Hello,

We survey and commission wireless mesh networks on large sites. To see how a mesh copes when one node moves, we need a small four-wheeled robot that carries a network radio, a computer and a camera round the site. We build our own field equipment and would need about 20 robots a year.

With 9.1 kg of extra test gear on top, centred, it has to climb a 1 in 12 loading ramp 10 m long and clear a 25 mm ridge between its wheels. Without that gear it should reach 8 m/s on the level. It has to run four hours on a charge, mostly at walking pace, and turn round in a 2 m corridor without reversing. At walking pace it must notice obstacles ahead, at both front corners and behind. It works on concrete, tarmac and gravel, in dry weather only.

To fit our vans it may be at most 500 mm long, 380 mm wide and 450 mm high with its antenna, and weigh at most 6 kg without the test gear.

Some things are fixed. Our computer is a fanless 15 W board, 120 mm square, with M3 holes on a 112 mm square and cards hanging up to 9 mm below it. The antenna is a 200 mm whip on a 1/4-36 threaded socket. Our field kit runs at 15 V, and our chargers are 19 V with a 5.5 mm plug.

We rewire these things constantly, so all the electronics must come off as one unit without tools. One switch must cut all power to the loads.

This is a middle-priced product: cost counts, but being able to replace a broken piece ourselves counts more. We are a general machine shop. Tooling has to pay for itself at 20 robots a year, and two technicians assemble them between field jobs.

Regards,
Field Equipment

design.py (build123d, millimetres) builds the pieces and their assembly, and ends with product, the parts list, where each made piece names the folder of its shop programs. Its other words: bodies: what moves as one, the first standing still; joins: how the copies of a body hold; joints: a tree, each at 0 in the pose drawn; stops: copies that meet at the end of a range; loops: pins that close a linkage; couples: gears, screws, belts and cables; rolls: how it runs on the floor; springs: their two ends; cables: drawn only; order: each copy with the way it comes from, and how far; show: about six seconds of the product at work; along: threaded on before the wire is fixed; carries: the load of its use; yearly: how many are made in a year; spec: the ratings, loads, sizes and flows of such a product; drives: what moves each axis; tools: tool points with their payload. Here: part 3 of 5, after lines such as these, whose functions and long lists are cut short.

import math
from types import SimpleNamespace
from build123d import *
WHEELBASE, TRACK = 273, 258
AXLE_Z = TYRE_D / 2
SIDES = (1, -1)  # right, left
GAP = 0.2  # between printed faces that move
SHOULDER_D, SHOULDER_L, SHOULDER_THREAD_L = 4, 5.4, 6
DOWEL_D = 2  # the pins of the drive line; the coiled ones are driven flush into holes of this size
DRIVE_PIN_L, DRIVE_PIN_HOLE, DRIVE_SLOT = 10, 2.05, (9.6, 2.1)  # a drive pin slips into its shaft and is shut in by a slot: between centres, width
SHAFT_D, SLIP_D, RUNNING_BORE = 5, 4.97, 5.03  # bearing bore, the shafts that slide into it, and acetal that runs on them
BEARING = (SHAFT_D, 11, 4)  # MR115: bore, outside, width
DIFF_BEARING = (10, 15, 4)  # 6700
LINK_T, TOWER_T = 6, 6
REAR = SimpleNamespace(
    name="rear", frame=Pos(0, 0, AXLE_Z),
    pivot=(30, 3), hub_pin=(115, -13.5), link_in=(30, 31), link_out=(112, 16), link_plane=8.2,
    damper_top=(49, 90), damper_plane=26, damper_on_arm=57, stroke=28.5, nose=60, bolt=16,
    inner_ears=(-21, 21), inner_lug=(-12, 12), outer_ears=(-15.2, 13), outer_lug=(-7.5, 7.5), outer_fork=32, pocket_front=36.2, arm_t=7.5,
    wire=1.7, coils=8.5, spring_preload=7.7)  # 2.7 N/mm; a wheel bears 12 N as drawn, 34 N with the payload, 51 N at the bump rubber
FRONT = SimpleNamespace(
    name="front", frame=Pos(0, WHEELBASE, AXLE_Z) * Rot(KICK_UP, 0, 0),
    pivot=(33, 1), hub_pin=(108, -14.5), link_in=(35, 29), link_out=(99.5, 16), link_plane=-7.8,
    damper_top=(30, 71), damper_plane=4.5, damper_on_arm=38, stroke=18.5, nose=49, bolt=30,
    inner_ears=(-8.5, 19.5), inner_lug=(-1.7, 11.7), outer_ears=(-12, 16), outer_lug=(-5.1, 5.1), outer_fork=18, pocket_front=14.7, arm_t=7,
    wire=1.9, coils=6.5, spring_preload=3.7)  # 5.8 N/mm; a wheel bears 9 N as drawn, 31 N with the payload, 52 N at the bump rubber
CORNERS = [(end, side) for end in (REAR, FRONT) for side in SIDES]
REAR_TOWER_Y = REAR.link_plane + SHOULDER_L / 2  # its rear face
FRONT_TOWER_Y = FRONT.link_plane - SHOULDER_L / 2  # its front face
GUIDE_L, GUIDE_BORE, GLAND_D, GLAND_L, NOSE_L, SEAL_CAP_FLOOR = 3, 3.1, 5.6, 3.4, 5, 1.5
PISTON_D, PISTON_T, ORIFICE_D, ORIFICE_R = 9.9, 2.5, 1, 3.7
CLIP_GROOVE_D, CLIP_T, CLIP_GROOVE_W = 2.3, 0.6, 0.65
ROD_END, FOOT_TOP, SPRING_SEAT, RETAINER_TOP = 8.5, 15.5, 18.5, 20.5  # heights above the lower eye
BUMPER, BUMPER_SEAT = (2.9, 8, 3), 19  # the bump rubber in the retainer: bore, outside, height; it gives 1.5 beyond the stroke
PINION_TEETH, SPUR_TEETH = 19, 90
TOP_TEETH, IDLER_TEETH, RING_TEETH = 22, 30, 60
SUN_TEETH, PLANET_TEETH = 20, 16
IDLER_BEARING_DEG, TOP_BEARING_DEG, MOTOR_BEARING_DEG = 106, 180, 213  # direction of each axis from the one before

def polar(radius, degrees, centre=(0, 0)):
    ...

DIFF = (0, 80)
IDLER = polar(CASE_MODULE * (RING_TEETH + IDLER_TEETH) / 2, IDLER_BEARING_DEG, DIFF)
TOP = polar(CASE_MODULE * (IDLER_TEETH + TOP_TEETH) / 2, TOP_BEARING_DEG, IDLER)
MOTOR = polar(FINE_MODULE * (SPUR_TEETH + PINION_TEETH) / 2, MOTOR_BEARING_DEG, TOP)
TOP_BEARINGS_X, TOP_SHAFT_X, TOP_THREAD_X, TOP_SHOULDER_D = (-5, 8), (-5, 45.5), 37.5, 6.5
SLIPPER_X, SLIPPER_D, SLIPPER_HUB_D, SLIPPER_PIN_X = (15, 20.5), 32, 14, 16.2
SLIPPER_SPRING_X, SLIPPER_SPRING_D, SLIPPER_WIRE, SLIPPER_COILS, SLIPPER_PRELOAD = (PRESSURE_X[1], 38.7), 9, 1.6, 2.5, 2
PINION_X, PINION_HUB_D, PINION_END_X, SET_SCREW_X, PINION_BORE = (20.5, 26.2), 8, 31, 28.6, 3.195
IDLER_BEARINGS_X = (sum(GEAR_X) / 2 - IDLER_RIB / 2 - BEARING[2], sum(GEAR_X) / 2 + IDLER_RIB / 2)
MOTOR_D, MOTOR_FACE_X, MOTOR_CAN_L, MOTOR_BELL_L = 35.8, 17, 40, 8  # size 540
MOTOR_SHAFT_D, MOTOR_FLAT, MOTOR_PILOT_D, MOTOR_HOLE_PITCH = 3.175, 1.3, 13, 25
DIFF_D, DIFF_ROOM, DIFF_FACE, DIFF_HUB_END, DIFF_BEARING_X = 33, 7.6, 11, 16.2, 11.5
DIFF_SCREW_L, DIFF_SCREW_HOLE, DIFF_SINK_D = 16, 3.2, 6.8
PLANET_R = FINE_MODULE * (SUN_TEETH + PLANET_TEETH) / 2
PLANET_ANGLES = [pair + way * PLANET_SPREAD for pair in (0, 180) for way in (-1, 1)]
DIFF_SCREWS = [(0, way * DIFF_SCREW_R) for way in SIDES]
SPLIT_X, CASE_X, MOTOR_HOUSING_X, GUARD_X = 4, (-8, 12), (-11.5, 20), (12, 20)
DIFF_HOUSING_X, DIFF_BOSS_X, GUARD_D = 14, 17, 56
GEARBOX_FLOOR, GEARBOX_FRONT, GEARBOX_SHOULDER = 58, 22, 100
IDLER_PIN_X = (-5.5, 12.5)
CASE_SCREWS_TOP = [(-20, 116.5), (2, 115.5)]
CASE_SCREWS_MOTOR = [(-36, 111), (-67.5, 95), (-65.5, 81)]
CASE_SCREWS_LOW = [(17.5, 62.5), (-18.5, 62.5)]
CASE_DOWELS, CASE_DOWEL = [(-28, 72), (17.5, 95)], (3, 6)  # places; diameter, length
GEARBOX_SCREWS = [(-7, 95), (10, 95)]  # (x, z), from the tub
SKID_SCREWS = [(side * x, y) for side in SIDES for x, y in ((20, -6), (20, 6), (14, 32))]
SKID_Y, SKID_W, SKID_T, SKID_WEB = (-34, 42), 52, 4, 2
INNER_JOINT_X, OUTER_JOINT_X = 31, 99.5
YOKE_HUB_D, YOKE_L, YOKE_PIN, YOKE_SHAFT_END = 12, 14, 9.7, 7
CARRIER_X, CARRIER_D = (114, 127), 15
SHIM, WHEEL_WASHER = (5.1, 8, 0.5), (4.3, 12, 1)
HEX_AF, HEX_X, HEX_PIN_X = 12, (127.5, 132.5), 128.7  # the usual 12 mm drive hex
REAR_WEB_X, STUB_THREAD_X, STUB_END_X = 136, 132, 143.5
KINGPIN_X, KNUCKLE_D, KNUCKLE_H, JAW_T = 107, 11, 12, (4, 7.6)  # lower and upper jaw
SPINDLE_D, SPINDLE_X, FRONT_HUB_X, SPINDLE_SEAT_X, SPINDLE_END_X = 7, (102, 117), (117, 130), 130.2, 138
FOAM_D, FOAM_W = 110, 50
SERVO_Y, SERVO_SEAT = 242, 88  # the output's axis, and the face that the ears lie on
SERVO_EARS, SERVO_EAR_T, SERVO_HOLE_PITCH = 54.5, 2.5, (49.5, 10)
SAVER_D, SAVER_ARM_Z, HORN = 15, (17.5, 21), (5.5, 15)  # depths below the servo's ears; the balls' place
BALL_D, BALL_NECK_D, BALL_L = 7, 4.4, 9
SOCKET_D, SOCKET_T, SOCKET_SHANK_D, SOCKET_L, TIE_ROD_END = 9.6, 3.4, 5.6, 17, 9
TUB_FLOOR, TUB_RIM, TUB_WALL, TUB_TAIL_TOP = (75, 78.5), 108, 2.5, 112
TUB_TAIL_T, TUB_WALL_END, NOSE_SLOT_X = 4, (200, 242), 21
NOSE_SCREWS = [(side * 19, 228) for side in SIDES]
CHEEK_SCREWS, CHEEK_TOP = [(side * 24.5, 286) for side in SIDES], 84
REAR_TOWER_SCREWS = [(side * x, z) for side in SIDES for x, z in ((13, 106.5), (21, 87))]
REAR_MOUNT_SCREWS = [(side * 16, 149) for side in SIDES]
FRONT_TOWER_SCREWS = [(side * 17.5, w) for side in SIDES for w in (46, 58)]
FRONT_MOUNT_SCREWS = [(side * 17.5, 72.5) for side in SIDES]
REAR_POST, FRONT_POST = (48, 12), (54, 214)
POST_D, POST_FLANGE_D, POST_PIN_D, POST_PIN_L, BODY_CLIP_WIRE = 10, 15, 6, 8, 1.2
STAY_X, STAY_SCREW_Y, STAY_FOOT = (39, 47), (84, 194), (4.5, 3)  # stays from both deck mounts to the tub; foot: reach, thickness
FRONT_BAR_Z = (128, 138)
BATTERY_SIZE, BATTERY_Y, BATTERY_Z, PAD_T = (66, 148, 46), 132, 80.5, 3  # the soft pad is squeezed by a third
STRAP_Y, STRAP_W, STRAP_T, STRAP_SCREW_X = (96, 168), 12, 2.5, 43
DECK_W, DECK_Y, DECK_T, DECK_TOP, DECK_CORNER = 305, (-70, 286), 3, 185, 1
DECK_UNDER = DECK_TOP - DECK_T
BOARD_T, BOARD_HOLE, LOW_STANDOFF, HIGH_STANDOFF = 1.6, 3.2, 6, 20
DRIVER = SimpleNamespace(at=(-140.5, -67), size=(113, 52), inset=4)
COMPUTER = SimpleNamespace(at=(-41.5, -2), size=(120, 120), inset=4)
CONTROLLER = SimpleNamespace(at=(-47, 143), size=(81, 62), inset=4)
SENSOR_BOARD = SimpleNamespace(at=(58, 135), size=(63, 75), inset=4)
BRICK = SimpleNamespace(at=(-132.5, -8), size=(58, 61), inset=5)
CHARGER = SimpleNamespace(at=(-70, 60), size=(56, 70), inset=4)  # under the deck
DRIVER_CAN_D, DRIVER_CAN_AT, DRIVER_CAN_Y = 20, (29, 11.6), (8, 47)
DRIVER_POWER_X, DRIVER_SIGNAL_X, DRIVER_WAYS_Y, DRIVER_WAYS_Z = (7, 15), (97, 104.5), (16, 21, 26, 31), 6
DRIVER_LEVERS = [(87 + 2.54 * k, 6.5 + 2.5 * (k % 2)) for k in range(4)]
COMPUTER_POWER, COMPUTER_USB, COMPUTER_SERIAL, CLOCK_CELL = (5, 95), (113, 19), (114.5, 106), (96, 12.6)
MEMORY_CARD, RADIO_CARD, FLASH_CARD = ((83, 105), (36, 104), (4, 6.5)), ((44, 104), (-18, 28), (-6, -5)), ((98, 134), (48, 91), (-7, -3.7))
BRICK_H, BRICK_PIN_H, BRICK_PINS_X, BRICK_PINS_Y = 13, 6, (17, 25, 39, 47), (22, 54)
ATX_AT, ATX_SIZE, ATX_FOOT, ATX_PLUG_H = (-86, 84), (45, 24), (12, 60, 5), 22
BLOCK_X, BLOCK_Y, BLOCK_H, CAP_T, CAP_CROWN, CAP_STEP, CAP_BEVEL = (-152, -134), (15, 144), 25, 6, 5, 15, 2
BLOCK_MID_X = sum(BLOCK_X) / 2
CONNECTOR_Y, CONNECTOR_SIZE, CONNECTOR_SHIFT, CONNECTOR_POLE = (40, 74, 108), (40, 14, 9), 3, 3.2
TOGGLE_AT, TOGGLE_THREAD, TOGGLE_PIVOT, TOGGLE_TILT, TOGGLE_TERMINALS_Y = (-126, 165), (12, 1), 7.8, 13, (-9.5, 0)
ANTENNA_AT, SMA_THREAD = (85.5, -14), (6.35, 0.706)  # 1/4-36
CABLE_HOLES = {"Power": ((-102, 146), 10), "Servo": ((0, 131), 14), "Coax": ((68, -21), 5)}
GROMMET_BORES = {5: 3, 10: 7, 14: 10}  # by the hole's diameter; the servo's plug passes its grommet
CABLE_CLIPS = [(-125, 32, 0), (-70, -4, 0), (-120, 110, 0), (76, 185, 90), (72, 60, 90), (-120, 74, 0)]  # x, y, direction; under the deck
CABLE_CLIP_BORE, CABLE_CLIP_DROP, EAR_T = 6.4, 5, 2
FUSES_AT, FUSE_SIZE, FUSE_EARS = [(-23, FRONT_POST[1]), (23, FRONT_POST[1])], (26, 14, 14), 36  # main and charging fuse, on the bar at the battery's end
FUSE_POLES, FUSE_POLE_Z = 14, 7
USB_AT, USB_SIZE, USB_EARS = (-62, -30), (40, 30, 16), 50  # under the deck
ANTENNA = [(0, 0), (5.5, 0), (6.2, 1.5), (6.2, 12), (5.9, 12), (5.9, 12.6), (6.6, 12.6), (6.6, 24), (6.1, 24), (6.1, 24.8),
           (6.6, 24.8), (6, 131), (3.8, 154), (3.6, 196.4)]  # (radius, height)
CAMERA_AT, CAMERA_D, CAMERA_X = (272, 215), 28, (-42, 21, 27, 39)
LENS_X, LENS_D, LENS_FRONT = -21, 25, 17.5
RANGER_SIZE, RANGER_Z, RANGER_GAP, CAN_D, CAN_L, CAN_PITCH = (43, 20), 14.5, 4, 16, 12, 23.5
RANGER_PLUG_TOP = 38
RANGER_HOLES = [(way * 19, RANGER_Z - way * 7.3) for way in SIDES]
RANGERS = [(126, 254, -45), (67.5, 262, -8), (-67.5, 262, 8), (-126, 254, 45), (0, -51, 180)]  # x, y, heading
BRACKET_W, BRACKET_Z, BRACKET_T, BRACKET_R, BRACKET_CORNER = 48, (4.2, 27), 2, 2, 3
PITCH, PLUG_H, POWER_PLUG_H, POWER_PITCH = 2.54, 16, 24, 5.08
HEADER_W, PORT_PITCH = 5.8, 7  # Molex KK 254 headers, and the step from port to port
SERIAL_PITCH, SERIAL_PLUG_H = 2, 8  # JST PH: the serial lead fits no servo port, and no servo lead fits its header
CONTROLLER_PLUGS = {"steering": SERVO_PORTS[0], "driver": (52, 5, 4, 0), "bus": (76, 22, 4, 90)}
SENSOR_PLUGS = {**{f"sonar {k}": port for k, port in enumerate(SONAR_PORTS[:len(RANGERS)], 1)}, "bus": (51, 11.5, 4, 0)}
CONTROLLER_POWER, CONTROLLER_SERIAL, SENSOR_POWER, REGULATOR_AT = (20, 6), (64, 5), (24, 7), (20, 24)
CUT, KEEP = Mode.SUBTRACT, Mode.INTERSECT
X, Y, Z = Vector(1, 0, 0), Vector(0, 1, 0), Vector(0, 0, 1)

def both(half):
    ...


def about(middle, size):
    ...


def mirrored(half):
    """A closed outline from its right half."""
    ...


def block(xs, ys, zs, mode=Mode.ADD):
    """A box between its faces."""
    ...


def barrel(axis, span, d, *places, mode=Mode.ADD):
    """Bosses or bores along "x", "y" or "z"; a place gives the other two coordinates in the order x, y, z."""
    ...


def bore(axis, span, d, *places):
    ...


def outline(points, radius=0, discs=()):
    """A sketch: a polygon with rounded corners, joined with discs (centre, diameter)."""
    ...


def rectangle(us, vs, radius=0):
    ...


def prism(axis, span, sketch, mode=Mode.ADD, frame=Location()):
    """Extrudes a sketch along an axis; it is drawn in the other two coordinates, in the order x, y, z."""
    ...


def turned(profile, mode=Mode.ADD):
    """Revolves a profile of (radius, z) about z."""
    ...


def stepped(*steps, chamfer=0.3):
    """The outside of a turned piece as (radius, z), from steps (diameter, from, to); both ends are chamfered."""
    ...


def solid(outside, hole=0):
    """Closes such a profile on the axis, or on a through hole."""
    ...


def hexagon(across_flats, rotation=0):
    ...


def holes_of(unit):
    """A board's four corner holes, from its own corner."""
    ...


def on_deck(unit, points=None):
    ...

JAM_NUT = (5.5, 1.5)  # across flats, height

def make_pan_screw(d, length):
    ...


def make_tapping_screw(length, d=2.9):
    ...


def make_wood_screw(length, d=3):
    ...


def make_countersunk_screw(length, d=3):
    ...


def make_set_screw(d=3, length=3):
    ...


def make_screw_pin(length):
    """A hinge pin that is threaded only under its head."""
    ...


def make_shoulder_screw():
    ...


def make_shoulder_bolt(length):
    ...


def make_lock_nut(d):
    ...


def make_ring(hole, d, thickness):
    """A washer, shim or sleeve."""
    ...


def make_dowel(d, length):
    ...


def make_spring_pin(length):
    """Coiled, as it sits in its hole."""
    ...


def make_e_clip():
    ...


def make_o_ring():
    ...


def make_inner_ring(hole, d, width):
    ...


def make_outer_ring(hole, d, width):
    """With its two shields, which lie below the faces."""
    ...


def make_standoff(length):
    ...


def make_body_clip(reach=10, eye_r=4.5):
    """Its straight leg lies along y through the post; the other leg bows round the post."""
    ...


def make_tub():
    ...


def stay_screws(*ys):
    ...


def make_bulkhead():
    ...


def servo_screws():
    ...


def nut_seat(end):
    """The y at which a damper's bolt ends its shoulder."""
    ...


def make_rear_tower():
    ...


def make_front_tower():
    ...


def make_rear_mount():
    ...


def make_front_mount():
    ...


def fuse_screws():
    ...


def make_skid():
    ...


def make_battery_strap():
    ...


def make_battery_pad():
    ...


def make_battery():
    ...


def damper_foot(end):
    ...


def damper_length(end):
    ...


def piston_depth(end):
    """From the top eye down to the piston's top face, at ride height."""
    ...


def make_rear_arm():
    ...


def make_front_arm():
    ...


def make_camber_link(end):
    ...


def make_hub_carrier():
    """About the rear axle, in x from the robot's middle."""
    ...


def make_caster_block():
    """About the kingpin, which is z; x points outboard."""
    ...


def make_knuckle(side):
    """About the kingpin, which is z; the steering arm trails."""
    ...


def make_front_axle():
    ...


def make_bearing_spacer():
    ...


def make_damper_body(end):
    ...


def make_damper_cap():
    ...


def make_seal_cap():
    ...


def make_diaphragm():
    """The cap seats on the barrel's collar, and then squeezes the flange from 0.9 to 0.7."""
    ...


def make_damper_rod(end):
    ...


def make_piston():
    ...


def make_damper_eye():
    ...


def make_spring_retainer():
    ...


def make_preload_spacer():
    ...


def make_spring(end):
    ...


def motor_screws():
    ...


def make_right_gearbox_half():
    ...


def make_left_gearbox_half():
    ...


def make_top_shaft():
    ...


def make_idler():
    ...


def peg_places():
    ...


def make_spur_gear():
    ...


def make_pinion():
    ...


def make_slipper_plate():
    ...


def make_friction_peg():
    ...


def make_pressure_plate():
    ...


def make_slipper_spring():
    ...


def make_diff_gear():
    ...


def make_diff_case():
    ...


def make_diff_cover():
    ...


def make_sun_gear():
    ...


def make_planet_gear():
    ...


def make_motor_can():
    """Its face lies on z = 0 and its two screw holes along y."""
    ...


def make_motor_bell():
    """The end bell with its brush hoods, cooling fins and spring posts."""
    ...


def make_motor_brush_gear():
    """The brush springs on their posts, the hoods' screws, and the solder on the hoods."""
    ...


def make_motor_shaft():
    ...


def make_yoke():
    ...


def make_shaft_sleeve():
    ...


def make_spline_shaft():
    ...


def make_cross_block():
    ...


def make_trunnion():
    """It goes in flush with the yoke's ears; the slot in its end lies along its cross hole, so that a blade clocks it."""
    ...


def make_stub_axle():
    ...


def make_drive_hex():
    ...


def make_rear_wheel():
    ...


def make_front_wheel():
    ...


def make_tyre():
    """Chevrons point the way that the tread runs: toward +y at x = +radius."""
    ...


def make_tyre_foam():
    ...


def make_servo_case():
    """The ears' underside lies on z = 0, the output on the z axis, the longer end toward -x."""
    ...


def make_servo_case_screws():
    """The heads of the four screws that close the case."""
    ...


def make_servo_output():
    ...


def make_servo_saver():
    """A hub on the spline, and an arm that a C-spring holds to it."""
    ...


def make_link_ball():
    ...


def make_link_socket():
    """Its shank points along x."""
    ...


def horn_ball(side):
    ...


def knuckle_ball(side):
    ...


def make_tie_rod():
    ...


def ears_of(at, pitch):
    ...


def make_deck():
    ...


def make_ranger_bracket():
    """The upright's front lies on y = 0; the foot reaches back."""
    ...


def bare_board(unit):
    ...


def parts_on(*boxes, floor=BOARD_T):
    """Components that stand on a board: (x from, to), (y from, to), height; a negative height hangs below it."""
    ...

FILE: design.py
def make_driver_metal():
    """The capacitor's ends and leads, the transistors on the heat sink's wall, the terminals' screws, the switch's levers and the small parts."""
    x, z = DRIVER_CAN_AT
    with BuildPart() as metal:
        for y, way in zip(DRIVER_CAN_Y, (-1, 1)):
            barrel("y", (y - way * 0.5, y), DRIVER_CAN_D - 6.2, DRIVER_CAN_AT)
            barrel("y", (y, y + way * 3), 1.2, DRIVER_CAN_AT)
            barrel("z", (BOARD_T, z), 1, (x, y + way * 2.3))
        for y in (11, 22, 33, 44):
            block((42, 43.5), about(y, 9.5), (BOARD_T, 21))
            barrel("x", (40.5, 42), 4.5, (y, 18))
        for xs in (DRIVER_POWER_X, DRIVER_SIGNAL_X):
            barrel("z", (11.5, 13), 3.2, *[(sum(xs) / 2, y) for y in DRIVER_WAYS_Y])
            block(about(sum(xs) / 2, 0.6), (DRIVER_WAYS_Y[0] - 2, DRIVER_WAYS_Y[-1] + 2), (12.4, 13), CUT)
        for x, y in DRIVER_LEVERS:
            block(about(x, 1.2), about(y, 2), (5.6, 7.4))
        parts_on(*[(about(x, 1.4), (2, 4), 0.8) for x in (68, 71, 77, 81)], ((99.5, 101.5), (2.5, 6), 1.5))
    return metal.part


def make_driver_terminals():
    with BuildPart() as terminals:
        for xs, mouth in ((DRIVER_POWER_X, DRIVER_POWER_X[0]), (DRIVER_SIGNAL_X, DRIVER_SIGNAL_X[1])):
            prism("y", about(sum(DRIVER_WAYS_Y) / 4, 20.5), outline([(xs[0], BOARD_T), (xs[1], BOARD_T), (xs[1], 10), (xs[1] - 1.5, 14), (xs[0] + 1.5, 14), (xs[0], 10)]))
            bore("z", (11.5, 14), 3.6, *[(sum(xs) / 2, y) for y in DRIVER_WAYS_Y])
            bore("x", about(mouth, 6), 3.4, *[(y, DRIVER_WAYS_Z) for y in DRIVER_WAYS_Y])
    return terminals.part


def make_driver_switch():
    with BuildPart() as switch:
        parts_on(((85, 96.5), (3, 12.5), 5))
        for x, y in DRIVER_LEVERS:
            block(about(x, 1.4), about(y, 3), (5.6, 6.6), CUT)
    return switch.part


def make_computer_sink():
    xs, ys, base, tip, fins = (38, 82), (26, 111), (4.6, 7.6), 27, 9
    with BuildPart() as sink:
        block(xs, ys, base)
        step = (xs[1] - xs[0] - 1.6) / (fins - 1)
        for k in range(fins):
            block(about(xs[0] + 0.8 + k * step, 1.6), (ys[0] + 8 * (k in (0, fins - 1)), ys[1]), (base[1], tip))
        for y in range(42, 108, 9):  # the outer fins are cut into pins
            for outer in ((xs[0], xs[0] + 8), (xs[1] - 8, xs[1])):
                block(outer, about(y, 2), (base[1] + 3, tip), CUT)
    return sink.part


def make_computer_chips():
    with BuildPart() as chips:
        parts_on(((44, 76), (32, 64), 3), ((48, 72), (76, 100), 3), ((55, 69), (5, 19), 2.5), ((79, 96), (4, 18), 5), ((84, 106), (22, 30), 6),
                 ((99, 107), (5, 13), 2), ((12, 25), (96, 109), 6), ((27, 34), (84, 98), 2), ((56, 110), (113, 119), 8), ((112, 117), (30, 98), 2.5),
                 ((42, 106), (24, 35), -7.5), ((88, 102), (46, 93), -8.5))
        block(*RADIO_CARD, CUT)
        block(*FLASH_CARD[:2], (FLASH_CARD[2][0] + 0.05, FLASH_CARD[2][1]), CUT)  # the socket grips the card
        parts_on((about(COMPUTER_POWER[0], 6), about(COMPUTER_POWER[1], 16), 20), (about(COMPUTER_USB[0], 8), about(COMPUTER_USB[1], 16), 16),
                 (about(COMPUTER_SERIAL[0], 5), about(COMPUTER_SERIAL[1], 10), 17))
        block((81.5, 93.5), (6.5, 15.5), (BOARD_T + 4, BOARD_T + 5), CUT)  # the firmware chip lies in its socket
        parts_on((about(CLOCK_CELL[0], 23), (108, 112.5), 9))
        bore("y", (108, 111.2), 20, CLOCK_CELL)
        parts_on(*[(about(x, 4), about(y, 5), 1.5) for x, y in ((30, 40), (30, 50), (30, 60), (30, 72), (12, 84), (20, 86), (36, 8), (46, 10), (74, 8))])
    return chips.part

def make_computer_sockets():
    """The network and video sockets, the clock cell, and the pins of the open headers."""
    with BuildPart() as sockets:
        parts_on(((0, 25), (8, 24), 13.5), ((0, 1), (35, 67), 12.5))
        block((0, 14), (10, 22), (4, 13), CUT)
        prism("x", (-6, 0), outline([(43, 12), (59, 12), (57.5, 4), (44.5, 4)], 1.5))
        barrel("x", (-5, 0), 4.8, (38.5, 8), (63.5, 8))
        for x in (113.2, 115.8):
            block(about(x, 0.7), (32, 84), (BOARD_T + 2.5, BOARD_T + 8.5))
        barrel("y", (108, 111.2), 20, CLOCK_CELL)
        for z in (4, 8):
            for k in range(6):
                block(about(9.5 + 2.4 * k, 0.8), (6, 8), (z, z + 0.8))
        parts_on(((14, 23), (98, 107), 0.8), floor=BOARD_T + 6)
    return sockets.part


def make_computer_blue():
    with BuildPart() as blue:
        parts_on(((1, 7), (36, 66), 12))
    return blue.part


def make_computer_ivory():
    """Memory and display sockets, the heat sink's push pins, and the radio card's shield."""
    with BuildPart() as ivory:
        parts_on(((102, 110.5), (34, 106), 6), ((17, 22), (46, 76), 5), ((27, 32), (12, 22), 4), ((2, 6), (69, 79), 6))
        for xs, ys, top in (((18.5, 20.5), (48, 74), 5), ((28.5, 30.5), (13.5, 20.5), 4), ((3, 5), (70.5, 77.5), 6)):
            block(xs, ys, (BOARD_T + 1.5, BOARD_T + top), CUT)
        barrel("z", (7.6, 15), 4, (40.2, 29.5), (79.8, 29.5))
        block((46, 102), (-15, 20), (-5, -2.5))
        block(*MEMORY_CARD, CUT)
    return ivory.part


def make_computer_cards():
    """The memory module, and the radio card under the rear edge."""
    with BuildPart() as cards:
        block(*MEMORY_CARD)
        block(*RADIO_CARD)
    return cards.part


def make_computer_flash():
    with BuildPart() as flash:
        block(*FLASH_CARD)
        parts_on(((10, 14), (46, 51), 8), ((10, 14), (53, 58), 8), ((32.5, 36.5), (26, 29), 7))  # jumpers
    return flash.part


def make_brick():
    with BuildPart() as brick:
        prism("z", (0, BRICK_H), rectangle((0, BRICK.size[0]), (0, BRICK.size[1]), 2))
        bore("z", (0, BRICK_H), 3.3, *holes_of(BRICK))
    return brick.part


def make_brick_pins():
    with BuildPart() as pins:
        barrel("z", (BRICK_H, BRICK_H + BRICK_PIN_H), 1.8, *[(x, y) for x in BRICK_PINS_X for y in BRICK_PINS_Y])
    return pins.part


def make_atx_board():
    """It stands on its edge in the foot."""
    with BuildPart() as board:
        block(about(0, BOARD_T), (0, ATX_SIZE[0]), (1.5, 1.5 + ATX_SIZE[1]))
        block((-4, -BOARD_T / 2), (4, 40), (7, 22))
    return board.part


def make_atx_parts():
    with BuildPart() as parts:
        block((BOARD_T / 2, 9), (3, 15), (6, 19))
        barrel("x", (BOARD_T / 2, 10), 8, (23, 11), (34, 11))
    return parts.part


def make_atx_plug():
    top = 1.5 + ATX_SIZE[1]
    with BuildPart() as plug:
        block(both(4.8), (1, ATX_SIZE[0] - 1), (top, top + ATX_PLUG_H))
        block(both(5.6), (0, ATX_SIZE[0]), (top + 9, top + 12))
        block((-7.5, -4.8), about(ATX_SIZE[0] / 2, 6), (top + 4, top + 18))
    return plug.part


def make_power_connector():
    """A mated two-pole plug and socket, along x."""
    length, width, height = CONNECTOR_SIZE
    with BuildPart() as connector:
        prism("x", about(0, length), rectangle(about(0, width), (0, height), 1.2))
        for face, way in zip(BLOCK_X, (-1, 1)):  # ribs either side of the block
            start = face - BLOCK_MID_X - CONNECTOR_SHIFT + way * 0.3
            block((start, start + way * 1.5), about(0, width + 3), (-1, height + 1))
        for way in SIDES:
            bore("x", about(way * length / 2, 6), 4, *[(y, height / 2) for y in both(CONNECTOR_POLE)])
    return connector.part


def make_toggle_case():
    with BuildPart() as case:
        block(both(8.75), both(14.5), (-20, -1))
        chamfer(case.edges().group_by(Axis.Z)[0], 1)
        for y in TOGGLE_TERMINALS_Y:
            block(both(3.15), about(y, 0.8), (-28, -20))
    return case.part


def make_toggle_bush():
    with BuildPart() as bush:
        turned(solid(stepped((TOGGLE_THREAD[0], 0, 12), chamfer=0.6)))
        block(both(8.75), both(14.5), (-1, 0))
        bore("z", (3, 12), 8.7)
    return bush.part


def make_toggle_lever():
    """About its pivot."""
    with BuildPart() as lever:
        Sphere(4.3)
        Cone(1.8, 2.6, 18, align=(Align.CENTER, Align.CENTER, Align.MIN))
        with Locations((0, 0, 18)):
            Sphere(2.7)
    return lever.part


def make_nut(d, across_flats, height):
    with BuildPart() as nut:
        prism("z", (0, height), hexagon(across_flats))
        bore("z", (0, height), d)
    return nut.part


def make_antenna_socket():
    """Its flange bears under the deck, on z = 0."""
    with BuildPart() as socket:
        prism("z", (-2, 0), hexagon(8))
        barrel("z", (0, 11), SMA_THREAD[0])
        barrel("z", (-9, -2), 3.6)
    return socket.part


def make_antenna():
    radius, top = ANTENNA[-1]
    with BuildPart() as antenna:
        turned([*ANTENNA, (0, top)])
        with Locations((0, 0, top)):
            Sphere(radius)
        bore("z", (0, 7), SMA_THREAD[0])
    return antenna.part


def make_camera_body():
    """Along x, about its own axis."""
    tip, shoulder = CAMERA_X[:2]
    with BuildPart() as body:
        barrel("x", (tip, shoulder), CAMERA_D)
        fillet(body.edges().filter_by(GeomType.CIRCLE).sort_by(Axis.X)[0], CAMERA_D / 2 - 1)
        barrel("y", (0, LENS_FRONT - 3), LENS_D - 3, (LENS_X, 0))
        barrel("y", (0, LENS_FRONT - 0.5), LENS_D - 9, (LENS_X, 0))
        bore("y", (LENS_FRONT - 3, LENS_FRONT), LENS_D - 15, (LENS_X, 0))
        bore("y", (CAMERA_D / 2 - 5, CAMERA_D / 2), 2.5, (3, -7))  # microphone
    return body.part


def make_camera_trim():
    """The swivel at one end, and the focusing ring."""
    with BuildPart() as trim:
        barrel("x", CAMERA_X[1:3], CAMERA_D - 3)
        barrel("x", CAMERA_X[2:], CAMERA_D + 1)
        with Locations(Plane((LENS_X, LENS_FRONT - 3, 0), z_dir=Y)):
            Cone(LENS_D / 2, LENS_D / 2 - 2, 3, align=(Align.CENTER, Align.CENTER, Align.MIN))
        bore("y", (0, LENS_FRONT), LENS_D - 8.9, (LENS_X, 0))
        bore("y", (LENS_FRONT - 0.6, LENS_FRONT), 1.2, *[polar(LENS_D / 2 - 3.2, side + turn, (LENS_X, 0)) for side in (0, 180) for turn in (-15, 0, 15)])
    return trim.part


def make_camera_lens():
    with BuildPart() as lens:
        barrel("y", (LENS_FRONT - 3, LENS_FRONT - 1.5), LENS_D - 15.1, (LENS_X, 0))
        bore("y", (LENS_FRONT - 2.2, LENS_FRONT), 4, (LENS_X, 0))
    return lens.part


def make_camera_clip():
    """The clear base, which grips the deck's front edge."""
    edge, top = DECK_Y[1] - CAMERA_AT[0], DECK_TOP - CAMERA_AT[1]
    under, xs = top - DECK_T - 1, (CAMERA_X[0] + 1, CAMERA_X[3])
    with BuildPart() as clip:
        prism("x", xs, rectangle((-18, edge + 2), (top, top + 12), 5))
        prism("x", xs, rectangle((edge - 8, edge + 6), (under - 5, top + 6), 3))
        prism("x", xs, rectangle((-14, edge), (under - 5, under), 2))
        block(xs, (-18, edge + 0.1), (under, top), CUT)
        block(CAMERA_X[2:], both(9), (top + 10, -6))
        bore("x", CAMERA_X[2:], CAMERA_D + 1)
        block((xs[0] + 9, xs[1] - 9), (edge + 1, edge + 6), (under - 5, under), CUT)
        for x in (-1, 26):
            block(about(x, 1), (-18, edge + 6), (top + 5, top + 12), CUT)
    return clip.part


def make_camera_pad():
    edge, under = DECK_Y[1] - CAMERA_AT[0], DECK_UNDER - 1 - CAMERA_AT[1]
    xs = (CAMERA_X[0] + 10, CAMERA_X[3] - 9)
    with BuildPart() as pad:
        block(xs, (-12, edge), (under, under + 1.15))
        block(xs, (edge + 1, edge + 5), (under - 5.5, under))
    return pad.part


def make_ranger_board():
    face = RANGER_GAP + BOARD_T
    with BuildPart() as board:
        block(about(0, RANGER_SIZE[0]), (RANGER_GAP, face), about(RANGER_Z, RANGER_SIZE[1]))
        bore("y", (RANGER_GAP, face), 2.2, *RANGER_HOLES)
        # its five-way plug stands up behind the top edge
        block(both(6.4), (0.4, RANGER_GAP), (RANGER_Z + 4, BRACKET_Z[1] + 1))
        block(both(6.4), (-2.5, RANGER_GAP), (BRACKET_Z[1] + 1, RANGER_PLUG_TOP))
        for k in range(4):
            block(about((k - 1.5) * PITCH, 0.5), (RANGER_GAP - 0.5, RANGER_GAP), (RANGER_Z + 10.5, RANGER_PLUG_TOP), CUT)
    return board.part


def make_ranger_cans():
    face, cans = RANGER_GAP + BOARD_T, [(x, RANGER_Z) for x in about(0, CAN_PITCH)]
    with BuildPart() as metal:
        barrel("y", (face, face + CAN_L), CAN_D, *cans)
        fillet(metal.edges().filter_by(GeomType.CIRCLE).group_by(Axis.Y)[-1], 0.7)
        bore("y", (face + CAN_L - 1.5, face + CAN_L), CAN_D - 3.2, *cans)
        barrel("y", (face, face + 2.5), 5, (0, RANGER_Z - 4.5))  # light sensor
        barrel("y", (face, face + 0.8), 1.2, *[(k * PITCH, RANGER_Z + 8) for k in range(-2, 3)])
    return metal.part


def make_ranger_screens():
    face = RANGER_GAP + BOARD_T + CAN_L
    with BuildPart() as screens:
        barrel("y", (face - 1.5, face - 0.7), CAN_D - 3.2, *[(x, RANGER_Z) for x in about(0, CAN_PITCH)])
    return screens.part


def make_signal_plug(ways):
    """A Molex KK 254 header with its plug in it; the wall behind the pins keys and locks the plug."""
    length, half = about(0, ways * PITCH), HEADER_W / 2
    with BuildPart() as plug:
        block(length, both(half), (0, 3.2))
        block(about(0, (ways - 1) * PITCH), (-half, 1 - half), (0, 11.7))
        block(length, (1 - half, half - 0.4), (0, PLUG_H))
        for k in range(ways):
            block(about((k - (ways - 1) / 2) * PITCH, 1.2), (half - 0.9, half), (6, 9), CUT)
        bore("z", (PLUG_H - 2, PLUG_H), 1.7, *[((k - (ways - 1) / 2) * PITCH, 0) for k in range(ways)])
    return plug.part


def make_serial_plug():
    """A shrouded three-way JST PH header with its plug in it; the window in the shroud takes the plug's key."""
    length, width, shroud = about(0, 2 * SERIAL_PITCH + 3.9), (-2.8, 1.7), 6
    with BuildPart() as plug:
        block(length, width, (0, shroud))
        block(about(0, 2 * SERIAL_PITCH + 2.8), (width[0] + 0.5, width[1] - 0.5), (shroud, SERIAL_PLUG_H))
        block(about(0, 2 * SERIAL_PITCH - 1), (width[1] - 0.5, width[1]), (2, shroud), CUT)
        bore("z", (SERIAL_PLUG_H - 2, SERIAL_PLUG_H), 1.5, *[(k * SERIAL_PITCH, 0) for k in (-1, 0, 1)])
    return plug.part


def make_power_plug():
    """Its contacts are crimped on two wires each, so that the lead runs on from plug to plug."""
    with BuildPart() as plug:
        prism("z", (0, POWER_PLUG_H), outline(mirrored([(11, -4), (11, 2), (9, 4)])))
        block(both(12), both(4.6), (POWER_PLUG_H - 10, POWER_PLUG_H - 8))
        for k in range(4):
            prism("z", (POWER_PLUG_H - 3, POWER_PLUG_H), rectangle(about((k - 1.5) * POWER_PITCH, 3), about(0, 4.4), 1.2), CUT)
    return plug.part


def make_regulator_sink():
    with BuildPart() as sink:
        prism("z", (0, 28), outline(mirrored([(12, -6), (12, 5), (10.8, 5), (10.8, -2.2)])))
        block(both(10.8), (-6, -3.6), (0, 28), CUT)
        block(both(5), (-2.2, 2.3), (3, 12))
    return sink.part


def make_regulator_tab():
    with BuildPart() as tab:
        block(both(5), (-2.2, -0.9), (12, 18.5))
        barrel("y", (-0.9, 1.2), 5, (0, 15.3))
        block(about(0, 0.7), (0.5, 1.2), about(15.3, 5), CUT)
        for k in range(-2, 3):
            block(about(k * 1.7, 0.8), (-0.25, 0.25), (0, 3))
    return tab.part


def make_grommet(d):
    neck, lip, hole = d / 2, d / 2 + 1.5, GROMMET_BORES[d] / 2
    with BuildPart() as grommet:
        turned([(hole, -1), (lip - 0.7, -1), (lip, 0), (neck, 0), (neck, DECK_T), (lip, DECK_T), (lip - 0.7, DECK_T + 1), (hole, DECK_T + 1)])
    return grommet.part


def make_cable_clip():
    with BuildPart() as clip:
        prism("z", (-1.5, 0), rectangle(both(7), both(7), 2))
        barrel("x", both(3), CABLE_CLIP_BORE + 2.4, (0, -CABLE_CLIP_DROP))
        bore("x", both(3), CABLE_CLIP_BORE, (0, -CABLE_CLIP_DROP))
        block(both(3), both(0.8), (-2 * CABLE_CLIP_DROP, -CABLE_CLIP_DROP), CUT)
    return clip.part


def make_charger():
    with BuildPart() as charger:
        bare_board(CHARGER)
        parts_on(((10, 46), (10, 34), -8), ((12, 44), (52, 62), -10), ((0, 14), (38, 47), -11))
        bore("x", (0, 9), 6.3, (42.5, -6.5))  # the charging jack faces the robot's left side
    return charger.part


def eared_box(size, pitch, way):
    """A box that stands on z = 0, or hangs from it, by two ears."""
    prism("z", (0, way * size[2]), rectangle(about(0, size[0]), about(0, size[1]), 1.5))
    prism("z", (0, way * EAR_T), rectangle(about(0, pitch + 8), both(4.5), 2))
    bore("z", (0, way * EAR_T), 3.4, *ears_of((0, 0), pitch))


def make_usb_sockets():
    with BuildPart() as sockets:
        eared_box(USB_SIZE, USB_EARS, -1)
    return sockets.part


def make_fuse_holder():
    """The blade fuse pulls out upward; both leads push on to shrouded tabs from behind."""
    with BuildPart() as holder:
        eared_box(FUSE_SIZE, FUSE_EARS, 1)
        block(both(9.5), both(2.5), (FUSE_SIZE[2], FUSE_SIZE[2] + 5))
        for x in about(0, FUSE_POLES):
            prism("y", (-FUSE_SIZE[1] / 2, 0), rectangle(about(x, 8), about(FUSE_POLE_Z, 4.5), 1), CUT)
    return holder.part


# ---------------------------------------------------------------- Where the copies lie; lists run right, left, and rear, front

def along(point, axis, across=None):
    """Puts a piece's origin on the point and its z along the axis; for a screw that is the way its head faces."""
    return Plane(point, x_dir=across, z_dir=axis).location


def on_axis(centre, x=0, turn=0, way=1):
    """On a transverse axis through (y, z), turned about it by so many degrees."""
    return along((x, *centre), way * X, (0, *polar(1, turn)))


def meshed(phase, teeth, other_teeth, direction):
    """The turn of a gear that meshes with one turned by phase, and lies in that direction from it."""
    return direction + 180 + 180 / other_teeth - (phase - direction) * teeth / other_teeth


def in_plane(end, side, point, y):
    return (end.frame * Pos(side * point[0], y, point[1])).position


def fore(end):
    """The direction of an axle's hinge pins."""
    return Plane(end.frame).y_dir


def between(end, side, a, b, y=0):
    """Puts a piece's origin on a, its x toward b and its y along the hinge pins."""
    start = in_plane(end, side, a, y)
    way = in_plane(end, side, b, y) - start
    return along(start, way.cross(fore(end)), way)


def hinge_screw(end, side, point, y, way):
    return along(in_plane(end, side, point, y), way * fore(end))


def cross_pin(place, z, length):
    """A pin across a shaft, along the piece's x."""
    return place * along((-length / 2, 0, z), X)


# Gear train
IDLER_TURN = meshed(0, RING_TEETH, IDLER_TEETH, IDLER_BEARING_DEG)
TOP_TURN = meshed(IDLER_TURN, IDLER_TEETH, TOP_TEETH, TOP_BEARING_DEG)
PINION_TURN = meshed(0, SPUR_TEETH, PINION_TEETH, MOTOR_BEARING_DEG)
PLANET_TURNS = [meshed(0, SUN_TEETH, PLANET_TEETH, PLANET_ANGLES[0])]
PLANET_TURNS.append(meshed(PLANET_TURNS[0], PLANET_TEETH, PLANET_TEETH, 90))
SUN_TURNS = {1: 0, -1: meshed(PLANET_TURNS[1], PLANET_TEETH, SUN_TEETH, PLANET_ANGLES[1] + 180) % (360 / SUN_TEETH)}
TOP_SHAFT, PINION = on_axis(TOP, turn=TOP_TURN), on_axis(MOTOR, turn=PINION_TURN)
MOTOR_AT = on_axis(MOTOR, MOTOR_FACE_X, MOTOR_BEARING_DEG)
SUNS = [on_axis(DIFF, 0, SUN_TURNS[side], side) for side in SIDES]
PLANET_AXES = [polar(PLANET_R, angle, DIFF) for angle in PLANET_ANGLES]
PLANETS = [on_axis(centre, 0, PLANET_TURNS[k % 2], SIDES[k % 2]) for k, centre in enumerate(PLANET_AXES)]
DIFF_BEARINGS = [on_axis(DIFF, side * DIFF_BEARING_X, way=side) for side in SIDES]
REAR_AXLE, FRONT_AXLE = (0, AXLE_Z), (WHEELBASE, AXLE_Z)
BEARINGS = [  # 1-2 top shaft, 3-4 idler, 5-8 rear hubs, 9-12 front wheels; the outboard one is the second of each pair
    *[on_axis(TOP, x) for x in TOP_BEARINGS_X], *[on_axis(IDLER, x) for x in IDLER_BEARINGS_X],
    *[on_axis(axle, side * x, way=side) for axle, hub in ((REAR_AXLE, CARRIER_X), (FRONT_AXLE, FRONT_HUB_X)) for side in SIDES for x in (hub[0], hub[1] - BEARING[2])]]
INBOARD_BEARINGS, OUTBOARD_BEARINGS = BEARINGS[4::2], BEARINGS[5::2]


def half_shaft(side):
    inner, outer = Vector(side * INNER_JOINT_X, *DIFF), Vector(side * OUTER_JOINT_X, *REAR_AXLE)
    way, trunnion = (outer - inner).normalized(), Vector(0, *polar(1, SUN_TURNS[side]))
    pin = trunnion.cross(way).normalized()
    return SimpleNamespace(inner=inner, outer=outer, way=way, trunnion=trunnion, pin=pin,
                           yokes=[along(inner, -side * X, trunnion), along(outer, side * X, trunnion)],
                           crosses=[along(centre, trunnion, pin) for centre in (inner, outer)],
                           spline=along(inner, way, pin), sleeve=along(outer, -way, pin), axle=on_axis(REAR_AXLE, 0, SUN_TURNS[side], side))


HALF_SHAFTS = [half_shaft(side) for side in SIDES]
YOKES = [at for shaft in HALF_SHAFTS for at in shaft.yokes]
CROSSES = [at for shaft in HALF_SHAFTS for at in shaft.crosses]

# Suspension
ARMS = [between(end, side, end.pivot, end.hub_pin) for end, side in CORNERS]
LINKS = [between(end, side, end.link_in, end.link_out, end.link_plane) for end, side in CORNERS]
DAMPERS = [between(end, side, end.damper_top, damper_foot(end), end.damper_plane) * Rot(0, -90, 0) for end, side in CORNERS]
PISTONS = [at * Pos(0, 0, -piston_depth(end)) for at, (end, _) in zip(DAMPERS, CORNERS)]
NOSES = [at * Pos(0, 0, -end.nose) for at, (end, _) in zip(DAMPERS, CORNERS)]
FEET = [at * Pos(0, 0, -damper_length(end)) for at, (end, _) in zip(DAMPERS, CORNERS)]
PIN_WAY = {"rear": -1, "front": 1}  # the way that the heads of the arm pins face
INNER_PINS = [hinge_screw(end, side, end.pivot, end.inner_ears[end is FRONT], PIN_WAY[end.name]) for end, side in CORNERS]
OUTER_PINS = [hinge_screw(end, side, end.hub_pin, end.outer_ears[end is FRONT], PIN_WAY[end.name]) for end, side in CORNERS]
SHOULDER_SCREWS = [  # 1-4 links on the towers, 5-8 links on the hubs
    *[hinge_screw(end, side, end.link_in, end.link_plane + PIN_WAY[end.name] * SHOULDER_L / 2, PIN_WAY[end.name]) for end, side in CORNERS],
    *[hinge_screw(end, side, end.link_out, end.link_plane - PIN_WAY[end.name] * SHOULDER_L / 2, -PIN_WAY[end.name]) for end, side in CORNERS]]
DAMPER_BOLTS = [hinge_screw(end, side, end.damper_top, end.damper_plane + SHOULDER_L / 2, 1) for end, side in CORNERS]
DAMPER_NUTS = [along(in_plane(end, side, end.damper_top, nut_seat(end)), -fore(end), X) for end, side in CORNERS]
KINGPINS = [FRONT.frame * Pos(side * KINGPIN_X, 0, 0) for side in SIDES]
KINGPIN_AXIS = Plane(FRONT.frame).z_dir
WHEELS = [on_axis(axle, side * TRACK / 2, SUN_TURNS[side], side) for axle in (REAR_AXLE, FRONT_AXLE) for side in SIDES]
TYRES = [on_axis(axle, side * TRACK / 2, way=-1) for axle in (REAR_AXLE, FRONT_AXLE) for side in SIDES]
WASHER_T = 0.8
NUT_SEATS = [on_axis(axle, side * x, way=side) for axle, x in ((REAR_AXLE, REAR_WEB_X), (FRONT_AXLE, FRONT_HUB_X[1] + SHIM[2])) for side in SIDES]

# Steering
SERVO = along((0, SERVO_Y, SERVO_SEAT + SERVO_EAR_T), -Z, -Y)
TIE_WAYS = [(knuckle_ball(side) - horn_ball(side)).normalized() for side in SIDES]
BALL_ENDS = [end for side, way in zip(SIDES, TIE_WAYS) for end in ((horn_ball(side), Z, way), (knuckle_ball(side), KINGPIN_AXIS, -way))]
BALLS = [along(centre, stud) for centre, stud, _ in BALL_ENDS]
SOCKETS = [along(centre, stud - way * stud.dot(way), way) for centre, stud, way in BALL_ENDS]
BALL_SCREWS = [along(centre - stud * BALL_L / 2, -stud) for centre, stud, _ in BALL_ENDS]
JAM_NUTS = [along(centre + way * SOCKET_L, way) for centre, _, way in BALL_ENDS]

# Deck
RANGER_PLACES = [Pos(x, y, DECK_TOP) * Rot(0, 0, heading) for x, y, heading in RANGERS]
DRIVER_AT, CONTROLLER_AT, SENSOR_AT = [Pos(*unit.at, DECK_TOP + LOW_STANDOFF) for unit in (DRIVER, CONTROLLER, SENSOR_BOARD)]
COMPUTER_AT, BRICK_AT, ATX = Pos(*COMPUTER.at, DECK_TOP + HIGH_STANDOFF), Pos(*BRICK.at, DECK_TOP), Pos(*ATX_AT, DECK_TOP)
CHARGER_AT = Pos(*CHARGER.at, DECK_UNDER - LOW_STANDOFF - BOARD_T)
CAMERA, TOGGLE = Pos(0, *CAMERA_AT), Pos(*TOGGLE_AT, DECK_UNDER)
LOW_POSTS = [at for unit in (DRIVER, CONTROLLER, SENSOR_BOARD) for at in on_deck(unit)]
CONNECTORS = [Pos(BLOCK_MID_X + CONNECTOR_SHIFT, y, DECK_TOP + BLOCK_H - CONNECTOR_SIZE[2]) for y in CONNECTOR_Y]
PLUGS = {(board, name): (place * Pos(x, y, BOARD_T) * Rot(0, 0, turn), ways)
         for board, place, plugs in (("controller", CONTROLLER_AT, CONTROLLER_PLUGS), ("sensor", SENSOR_AT, SENSOR_PLUGS)) for name, (x, y, ways, turn) in plugs.items()}
POWER_PLUGS = [CONTROLLER_AT * Pos(*CONTROLLER_POWER, BOARD_T), SENSOR_AT * Pos(*SENSOR_POWER, BOARD_T)]
SERIAL_PLUG = CONTROLLER_AT * Pos(*CONTROLLER_SERIAL, BOARD_T)
REGULATOR = CONTROLLER_AT * Pos(*REGULATOR_AT, BOARD_T)
CLIP_PLACES = [Pos(x, y, DECK_UNDER) * Rot(0, 0, turn) for x, y, turn in CABLE_CLIPS]
POSTS = [Pos(side * x, y, DECK_TOP + BODY_CLIP_WIRE / 2) for x, y in (REAR_POST, FRONT_POST) for side in SIDES]
FUSES = [Pos(x, y, FRONT_BAR_Z[1]) for x, y in FUSES_AT]


def from_above(points, z):
    return [Pos(x, y, z) for x, y in points]


def from_below(points, z):
    return [along((x, y, z), -Z) for x, y in points]


if __name__ == "__main__":
    tapping = {length: make_tapping_screw(length) for length in (9.5, 13, 16, 19, 25)}
    m3 = {length: make_pan_screw(3, length) for length in (5, 6, 8, 12, 16)}
    screw_pin = {length: make_screw_pin(length) for length in (22, 24, 28, 42)}
    spring_pin = {length: make_spring_pin(length) for length in (12, 14)}
    drive_pin, case_dowel, peg = make_dowel(DOWEL_D, DRIVE_PIN_L), make_dowel(*CASE_DOWEL), make_friction_peg()
    rear_bolt, front_bolt, bolt_nut, bumper = make_shoulder_bolt(REAR.bolt), make_shoulder_bolt(FRONT.bolt), make_lock_nut(3), make_ring(*BUMPER)
    bearing_spacer, wheel_washer, fuse_holder = make_bearing_spacer(), make_ring(*WHEEL_WASHER), make_fuse_holder()
    inner_ring, outer_ring, diff_inner, diff_outer = [make(*size) for size in (BEARING, DIFF_BEARING) for make in (make_inner_ring, make_outer_ring)]
    shoulder_screw, lock_nut, washer, e_clip, o_ring = make_shoulder_screw(), make_lock_nut(4), make_ring(4.3, 9, WASHER_T), make_e_clip(), make_o_ring()
    sun, planet, yoke, cross_block, trunnion = make_sun_gear(), make_planet_gear(), make_yoke(), make_cross_block(), make_trunnion()
    sleeve, spline, stub_axle, drive_hex, shim = make_shaft_sleeve(), make_spline_shaft(), make_stub_axle(), make_drive_hex(), make_ring(*SHIM)
    rear_arm, front_arm, carrier, caster, front_axle = make_rear_arm(), make_front_arm(), make_hub_carrier(), make_caster_block(), make_front_axle()
    rear_link, rear_body, rear_rod, rear_spring, front_link, front_body, front_rod, front_spring = [
        make(end) for end in (REAR, FRONT) for make in (make_camber_link, make_damper_body, make_damper_rod, make_spring)]
    cap, seal_cap, diaphragm, piston = make_damper_cap(), make_seal_cap(), make_diaphragm(), make_piston()
    eye, retainer, spacer, strap = make_damper_eye(), make_spring_retainer(), make_preload_spacer(), make_battery_strap()
    rear_wheel, front_wheel, tyre, foam = make_rear_wheel(), make_front_wheel(), make_tyre(), make_tyre_foam()
    ball, socket, tie_rod, diff_screw = make_link_ball(), make_link_socket(), make_tie_rod(), make_countersunk_screw(DIFF_SCREW_L)
    bracket, ranger, cans, screens = make_ranger_bracket(), make_ranger_board(), make_ranger_cans(), make_ranger_screens()
    ranger_spacer, ranger_screw, body_clip = make_ring(2.2, 4, RANGER_GAP), make_pan_screw(2, 8), make_body_clip()
    low_standoff, high_standoff, wood_screw = make_standoff(LOW_STANDOFF), make_standoff(HIGH_STANDOFF), make_wood_screw(20)
    jam_nut, cable_clip = make_nut(3, *JAM_NUT), make_cable_clip()
    grommet = {name: Pos(*at, DECK_UNDER) * make_grommet(d) for name, (at, d) in CABLE_HOLES.items()}
    connector, power_plug, plug = make_power_connector(), make_power_plug(), {ways: make_signal_plug(ways) for ways in (3, 4)}
    assembly = Compound(children=[
        Location() * make_tub(),  # Tub-1
        Location() * make_bulkhead(),  # Bulkhead-1
        Location() * make_rear_tower(),  # Rear tower-1
        FRONT.frame * make_front_tower(),  # Front tower-1
        Location() * make_rear_mount(),  # Rear deck mount-1
        Location() * make_front_mount(),  # Front deck mount-1
        Location() * make_skid(),  # Skid plate-1
        *[along((x, REAR_TOWER_Y, z), -Y) * tapping[16] for x, z in REAR_TOWER_SCREWS],  # Rear tower screw
        *[along((x, REAR_TOWER_Y - TOWER_T, z), -Y) * tapping[13] for x, z in REAR_MOUNT_SCREWS],  # Rear mount screw

        *[FRONT.frame * along((x, FRONT_TOWER_Y - TOWER_T, w), -Y) * tapping[13] for x, w in FRONT_TOWER_SCREWS],  # Front tower screw
        *[FRONT.frame * along((x, FRONT_TOWER_Y, w), Y) * tapping[13] for x, w in FRONT_MOUNT_SCREWS],  # Front mount screw
        *[at * tapping[13] for at in from_above(stay_screws(*STAY_SCREW_Y), TUB_RIM + STAY_FOOT[1])],  # Stay screw
        *[at * tapping[13] for at in from_below(NOSE_SCREWS, TUB_FLOOR[0])],  # Nose screw
        *[at * tapping[16] for at in from_above(CHEEK_SCREWS, CHEEK_TOP)],  # Cheek screw
        *[at * tapping[9.5] for at in from_below(SKID_SCREWS, GEARBOX_FLOOR - SKID_WEB)],  # Skid screw
        *[along((x, GEARBOX_FRONT + TUB_TAIL_T, z), Y) * tapping[13] for x, z in GEARBOX_SCREWS],  # Gearbox screw
        Pos(0, BATTERY_Y, TUB_FLOOR[1]) * make_battery_pad(),  # Battery pad-1
        Pos(0, BATTERY_Y, BATTERY_Z) * make_battery(),  # Battery-1
        *[Pos(0, y, 0) * strap for y in STRAP_Y],  # Battery strap
        *[Pos(side * STRAP_SCREW_X, y, TUB_RIM + STRAP_T) * tapping[9.5] for y in STRAP_Y for side in SIDES],  # Strap screw
        FUSES[0] * fuse_holder,  # Fuse holder-1
        FUSES[1] * fuse_holder,  # Charging fuse holder-1
        *[at * tapping[9.5] for at in from_above(fuse_screws(), FRONT_BAR_Z[1] + EAR_T)],  # Fuse holder screw

        Location() * make_right_gearbox_half(),  # Right gearbox half-1
        Location() * make_left_gearbox_half(),  # Left gearbox half-1
        *[on_axis(at, SPLIT_X - CASE_DOWEL[1] / 2) * case_dowel for at in CASE_DOWELS],  # Case dowel
        *[on_axis(at, CASE_X[0], way=-1) * tapping[19] for at in CASE_SCREWS_TOP],  # Short case screw
        *[on_axis(at, MOTOR_HOUSING_X[0], way=-1) * tapping[25] for at in CASE_SCREWS_MOTOR],  # Long case screw
        *[on_axis(at, -DIFF_HOUSING_X, way=-1) * tapping[25] for at in CASE_SCREWS_LOW],  # Long case screw
        *[at * inner_ring for at in BEARINGS],  # Bearing inner ring
        *[at * outer_ring for at in BEARINGS],  # Bearing outer ring
        *[at * diff_inner for at in DIFF_BEARINGS],  # Differential bearing inner ring
        *[at * diff_outer for at in DIFF_BEARINGS],  # Differential bearing outer ring
        MOTOR_AT * make_motor_can(),  # Motor can-1
        MOTOR_AT * make_motor_bell(),  # Motor end bell-1
        MOTOR_AT * make_motor_brush_gear(),  # Motor brush gear-1
        on_axis(MOTOR, MOTOR_FACE_X, PINION_TURN) * make_motor_shaft(),  # Motor shaft-1
        *[on_axis(at, GUARD_X[1]) * m3[6] for at in motor_screws()],  # Motor screw
        PINION * make_pinion(),  # Pinion-1
        PINION * along((MOTOR_FLAT + 3, 0, SET_SCREW_X), X) * make_set_screw(),  # Pinion set screw-1
        TOP_SHAFT * make_top_shaft(),  # Top shaft-1
        cross_pin(TOP_SHAFT, SLIPPER_PIN_X, DRIVE_PIN_L) * drive_pin,  # Slipper pin-1
        TOP_SHAFT * make_slipper_plate(),  # Slipper plate-1
        *[on_axis(TOP) * Pos(*at) * peg for at in peg_places()],  # Friction peg
        on_axis(TOP) * make_spur_gear(),  # Spur gear-1
        TOP_SHAFT * make_pressure_plate(),  # Pressure plate-1
        on_axis(TOP, SLIPPER_SPRING_X[0]) * make_slipper_spring(),  # Slipper spring-1
        on_axis(TOP, SLIPPER_SPRING_X[1]) * washer,  # Slipper washer-1
        on_axis(TOP, SLIPPER_SPRING_X[1] + WASHER_T) * lock_nut,  # Slipper nut-1
        on_axis(IDLER, turn=IDLER_TURN) * make_idler(),  # Idler gear-1
        on_axis(IDLER, IDLER_PIN_X[0]) * make_dowel(SHAFT_D, IDLER_PIN_X[1] - IDLER_PIN_X[0]),  # Idler pin-1
        on_axis(DIFF) * make_diff_gear(),  # Differential gear-1
        on_axis(DIFF) * make_diff_case(),  # Differential case-1
        on_axis(DIFF, way=-1) * make_diff_cover(),  # Differential cover-1
        *[on_axis(DIFF, -DIFF_FACE, way=-1) * Pos(*at) * diff_screw for at in DIFF_SCREWS],  # Differential screw
        *[at * sun for at in SUNS],  # Sun gear
        *[at * planet for at in PLANETS],  # Planet gear

        *[at * yoke for at in YOKES],  # Yoke
        *[cross_pin(at, YOKE_PIN, 12) * spring_pin[12] for at in YOKES],  # Yoke pin
        *[at * cross_block for at in CROSSES],  # Cross block
        *[at * trunnion for at in CROSSES],  # Trunnion
        *[cross_pin(at, 0, 14) * spring_pin[14] for at in CROSSES],  # Cross pin
        *[shaft.sleeve * sleeve for shaft in HALF_SHAFTS],  # Shaft sleeve
        *[shaft.spline * spline for shaft in HALF_SHAFTS],  # Spline shaft
        *[shaft.axle * stub_axle for shaft in HALF_SHAFTS],  # Stub axle
        *[at * Pos(0, 0, BEARING[2]) * bearing_spacer for at in INBOARD_BEARINGS],  # Bearing spacer
        *[at * Pos(0, 0, BEARING[2]) * shim for at in OUTBOARD_BEARINGS],  # Axle shim
        *[cross_pin(shaft.axle, HEX_PIN_X, DRIVE_PIN_L) * drive_pin for shaft in HALF_SHAFTS],  # Hex pin
        *[shaft.axle * drive_hex for shaft in HALF_SHAFTS],  # Drive hex

        *[at * rear_arm for at in ARMS[:2]],  # Rear arm
        *[at * front_arm for at in ARMS[2:]],  # Front arm
        *[at * rear_link for at in LINKS[:2]],  # Rear camber link
        *[at * front_link for at in LINKS[2:]],  # Front camber link
        *[REAR.frame * Rot(0, 0, turn) * carrier for turn in (0, 180)],  # Hub carrier
        *[at * Rot(0, 0, turn) * caster for at, turn in zip(KINGPINS, (0, 180))],  # Caster block
        KINGPINS[0] * make_knuckle(1),  # Right knuckle-1
        KINGPINS[1] * make_knuckle(-1),  # Left knuckle-1
        *[FRONT.frame * on_axis((0, 0), way=side) * front_axle for side in SIDES],  # Front axle
        *[at * Pos(0, 0, KNUCKLE_H / 2 + GAP + JAW_T[1]) * screw_pin[24] for at in KINGPINS],  # Kingpin
        *[at * screw_pin[42] for at in INNER_PINS[:2]],  # Long arm pin
        *[at * screw_pin[28] for at in OUTER_PINS + INNER_PINS[2:]],  # Arm pin
        *[hinge_screw(end, side, damper_foot(end), end.pocket_front, 1) * screw_pin[22] for end, side in CORNERS],  # Damper pin
        *[at * shoulder_screw for at in SHOULDER_SCREWS],  # Shoulder screw
        *[at * rear_bolt for at in DAMPER_BOLTS[:2]],  # Rear damper bolt
        *[at * front_bolt for at in DAMPER_BOLTS[2:]],  # Front damper bolt
        *[at * bolt_nut for at in DAMPER_NUTS],  # Damper nut

        *[at * rear_body for at in DAMPERS[:2]],  # Rear damper body
        *[at * front_body for at in DAMPERS[2:]],  # Front damper body
        *[at * rear_rod for at in PISTONS[:2]],  # Rear damper rod
        *[at * front_rod for at in PISTONS[2:]],  # Front damper rod
        *[at * Pos(0, 0, SPRING_SEAT) * rear_spring for at in FEET[:2]],  # Rear spring
        *[at * Pos(0, 0, SPRING_SEAT) * front_spring for at in FEET[2:]],  # Front spring
        *[at * cap for at in DAMPERS],  # Damper cap
        *[at * diaphragm for at in DAMPERS],  # Diaphragm
        *[at * spacer for at in DAMPERS],  # Preload spacer
        *[at * seal_cap for at in NOSES],  # Seal cap
        *[at * Pos(0, 0, GLAND_L * share) * o_ring for share in (0.75, 0.25) for at in NOSES],  # Rod seal
        *[at * piston for at in PISTONS],  # Piston
        *[at * Pos(0, 0, z) * e_clip for z in (-PISTON_T - CLIP_GROOVE_W, 0) for at in PISTONS],  # Piston clip
        *[at * retainer for at in FEET],  # Spring retainer
        *[at * Pos(0, 0, BUMPER_SEAT) * bumper for at in FEET],  # Bump rubber
        *[at * eye for at in FEET],  # Damper eye

        *[at * rear_wheel for at in WHEELS[:2]],  # Rear wheel
        *[at * front_wheel for at in WHEELS[2:]],  # Front wheel
        *[at * tyre for at in TYRES],  # Tyre
        *[at * Pos(0, 0, -FOAM_W / 2) * foam for at in TYRES],  # Tyre foam
        *[at * wheel_washer for at in NUT_SEATS],  # Wheel washer
        *[at * Pos(0, 0, WHEEL_WASHER[2]) * lock_nut for at in NUT_SEATS],  # Wheel nut

        SERVO * make_servo_case(),  # Servo case-1
        SERVO * make_servo_case_screws(),  # Servo case screws-1
        SERVO * make_servo_output(),  # Servo output-1
        SERVO * make_servo_saver(),  # Servo saver-1
        SERVO * Pos(0, 0, SAVER_ARM_Z[1] - 2) * m3[8],  # Saver screw-1
        *[at * tapping[9.5] for at in from_above(servo_screws(), SERVO_SEAT + SERVO_EAR_T)],  # Servo screw
        *[at * ball for at in BALLS],  # Link ball
        *[at * socket for at in SOCKETS],  # Link socket
        *[at * m3[12] for at in BALL_SCREWS[::2]],  # Saver ball screw
        *[at * tapping[16] for at in BALL_SCREWS[1::2]],  # Knuckle ball screw
        *[along((horn_ball(side) + knuckle_ball(side)) / 2, way) * tie_rod for side, way in zip(SIDES, TIE_WAYS)],  # Tie rod
        *[at * jam_nut for at in JAM_NUTS],  # Jam nut

        Pos(0, 0, DECK_UNDER) * make_deck(),  # Deck-1
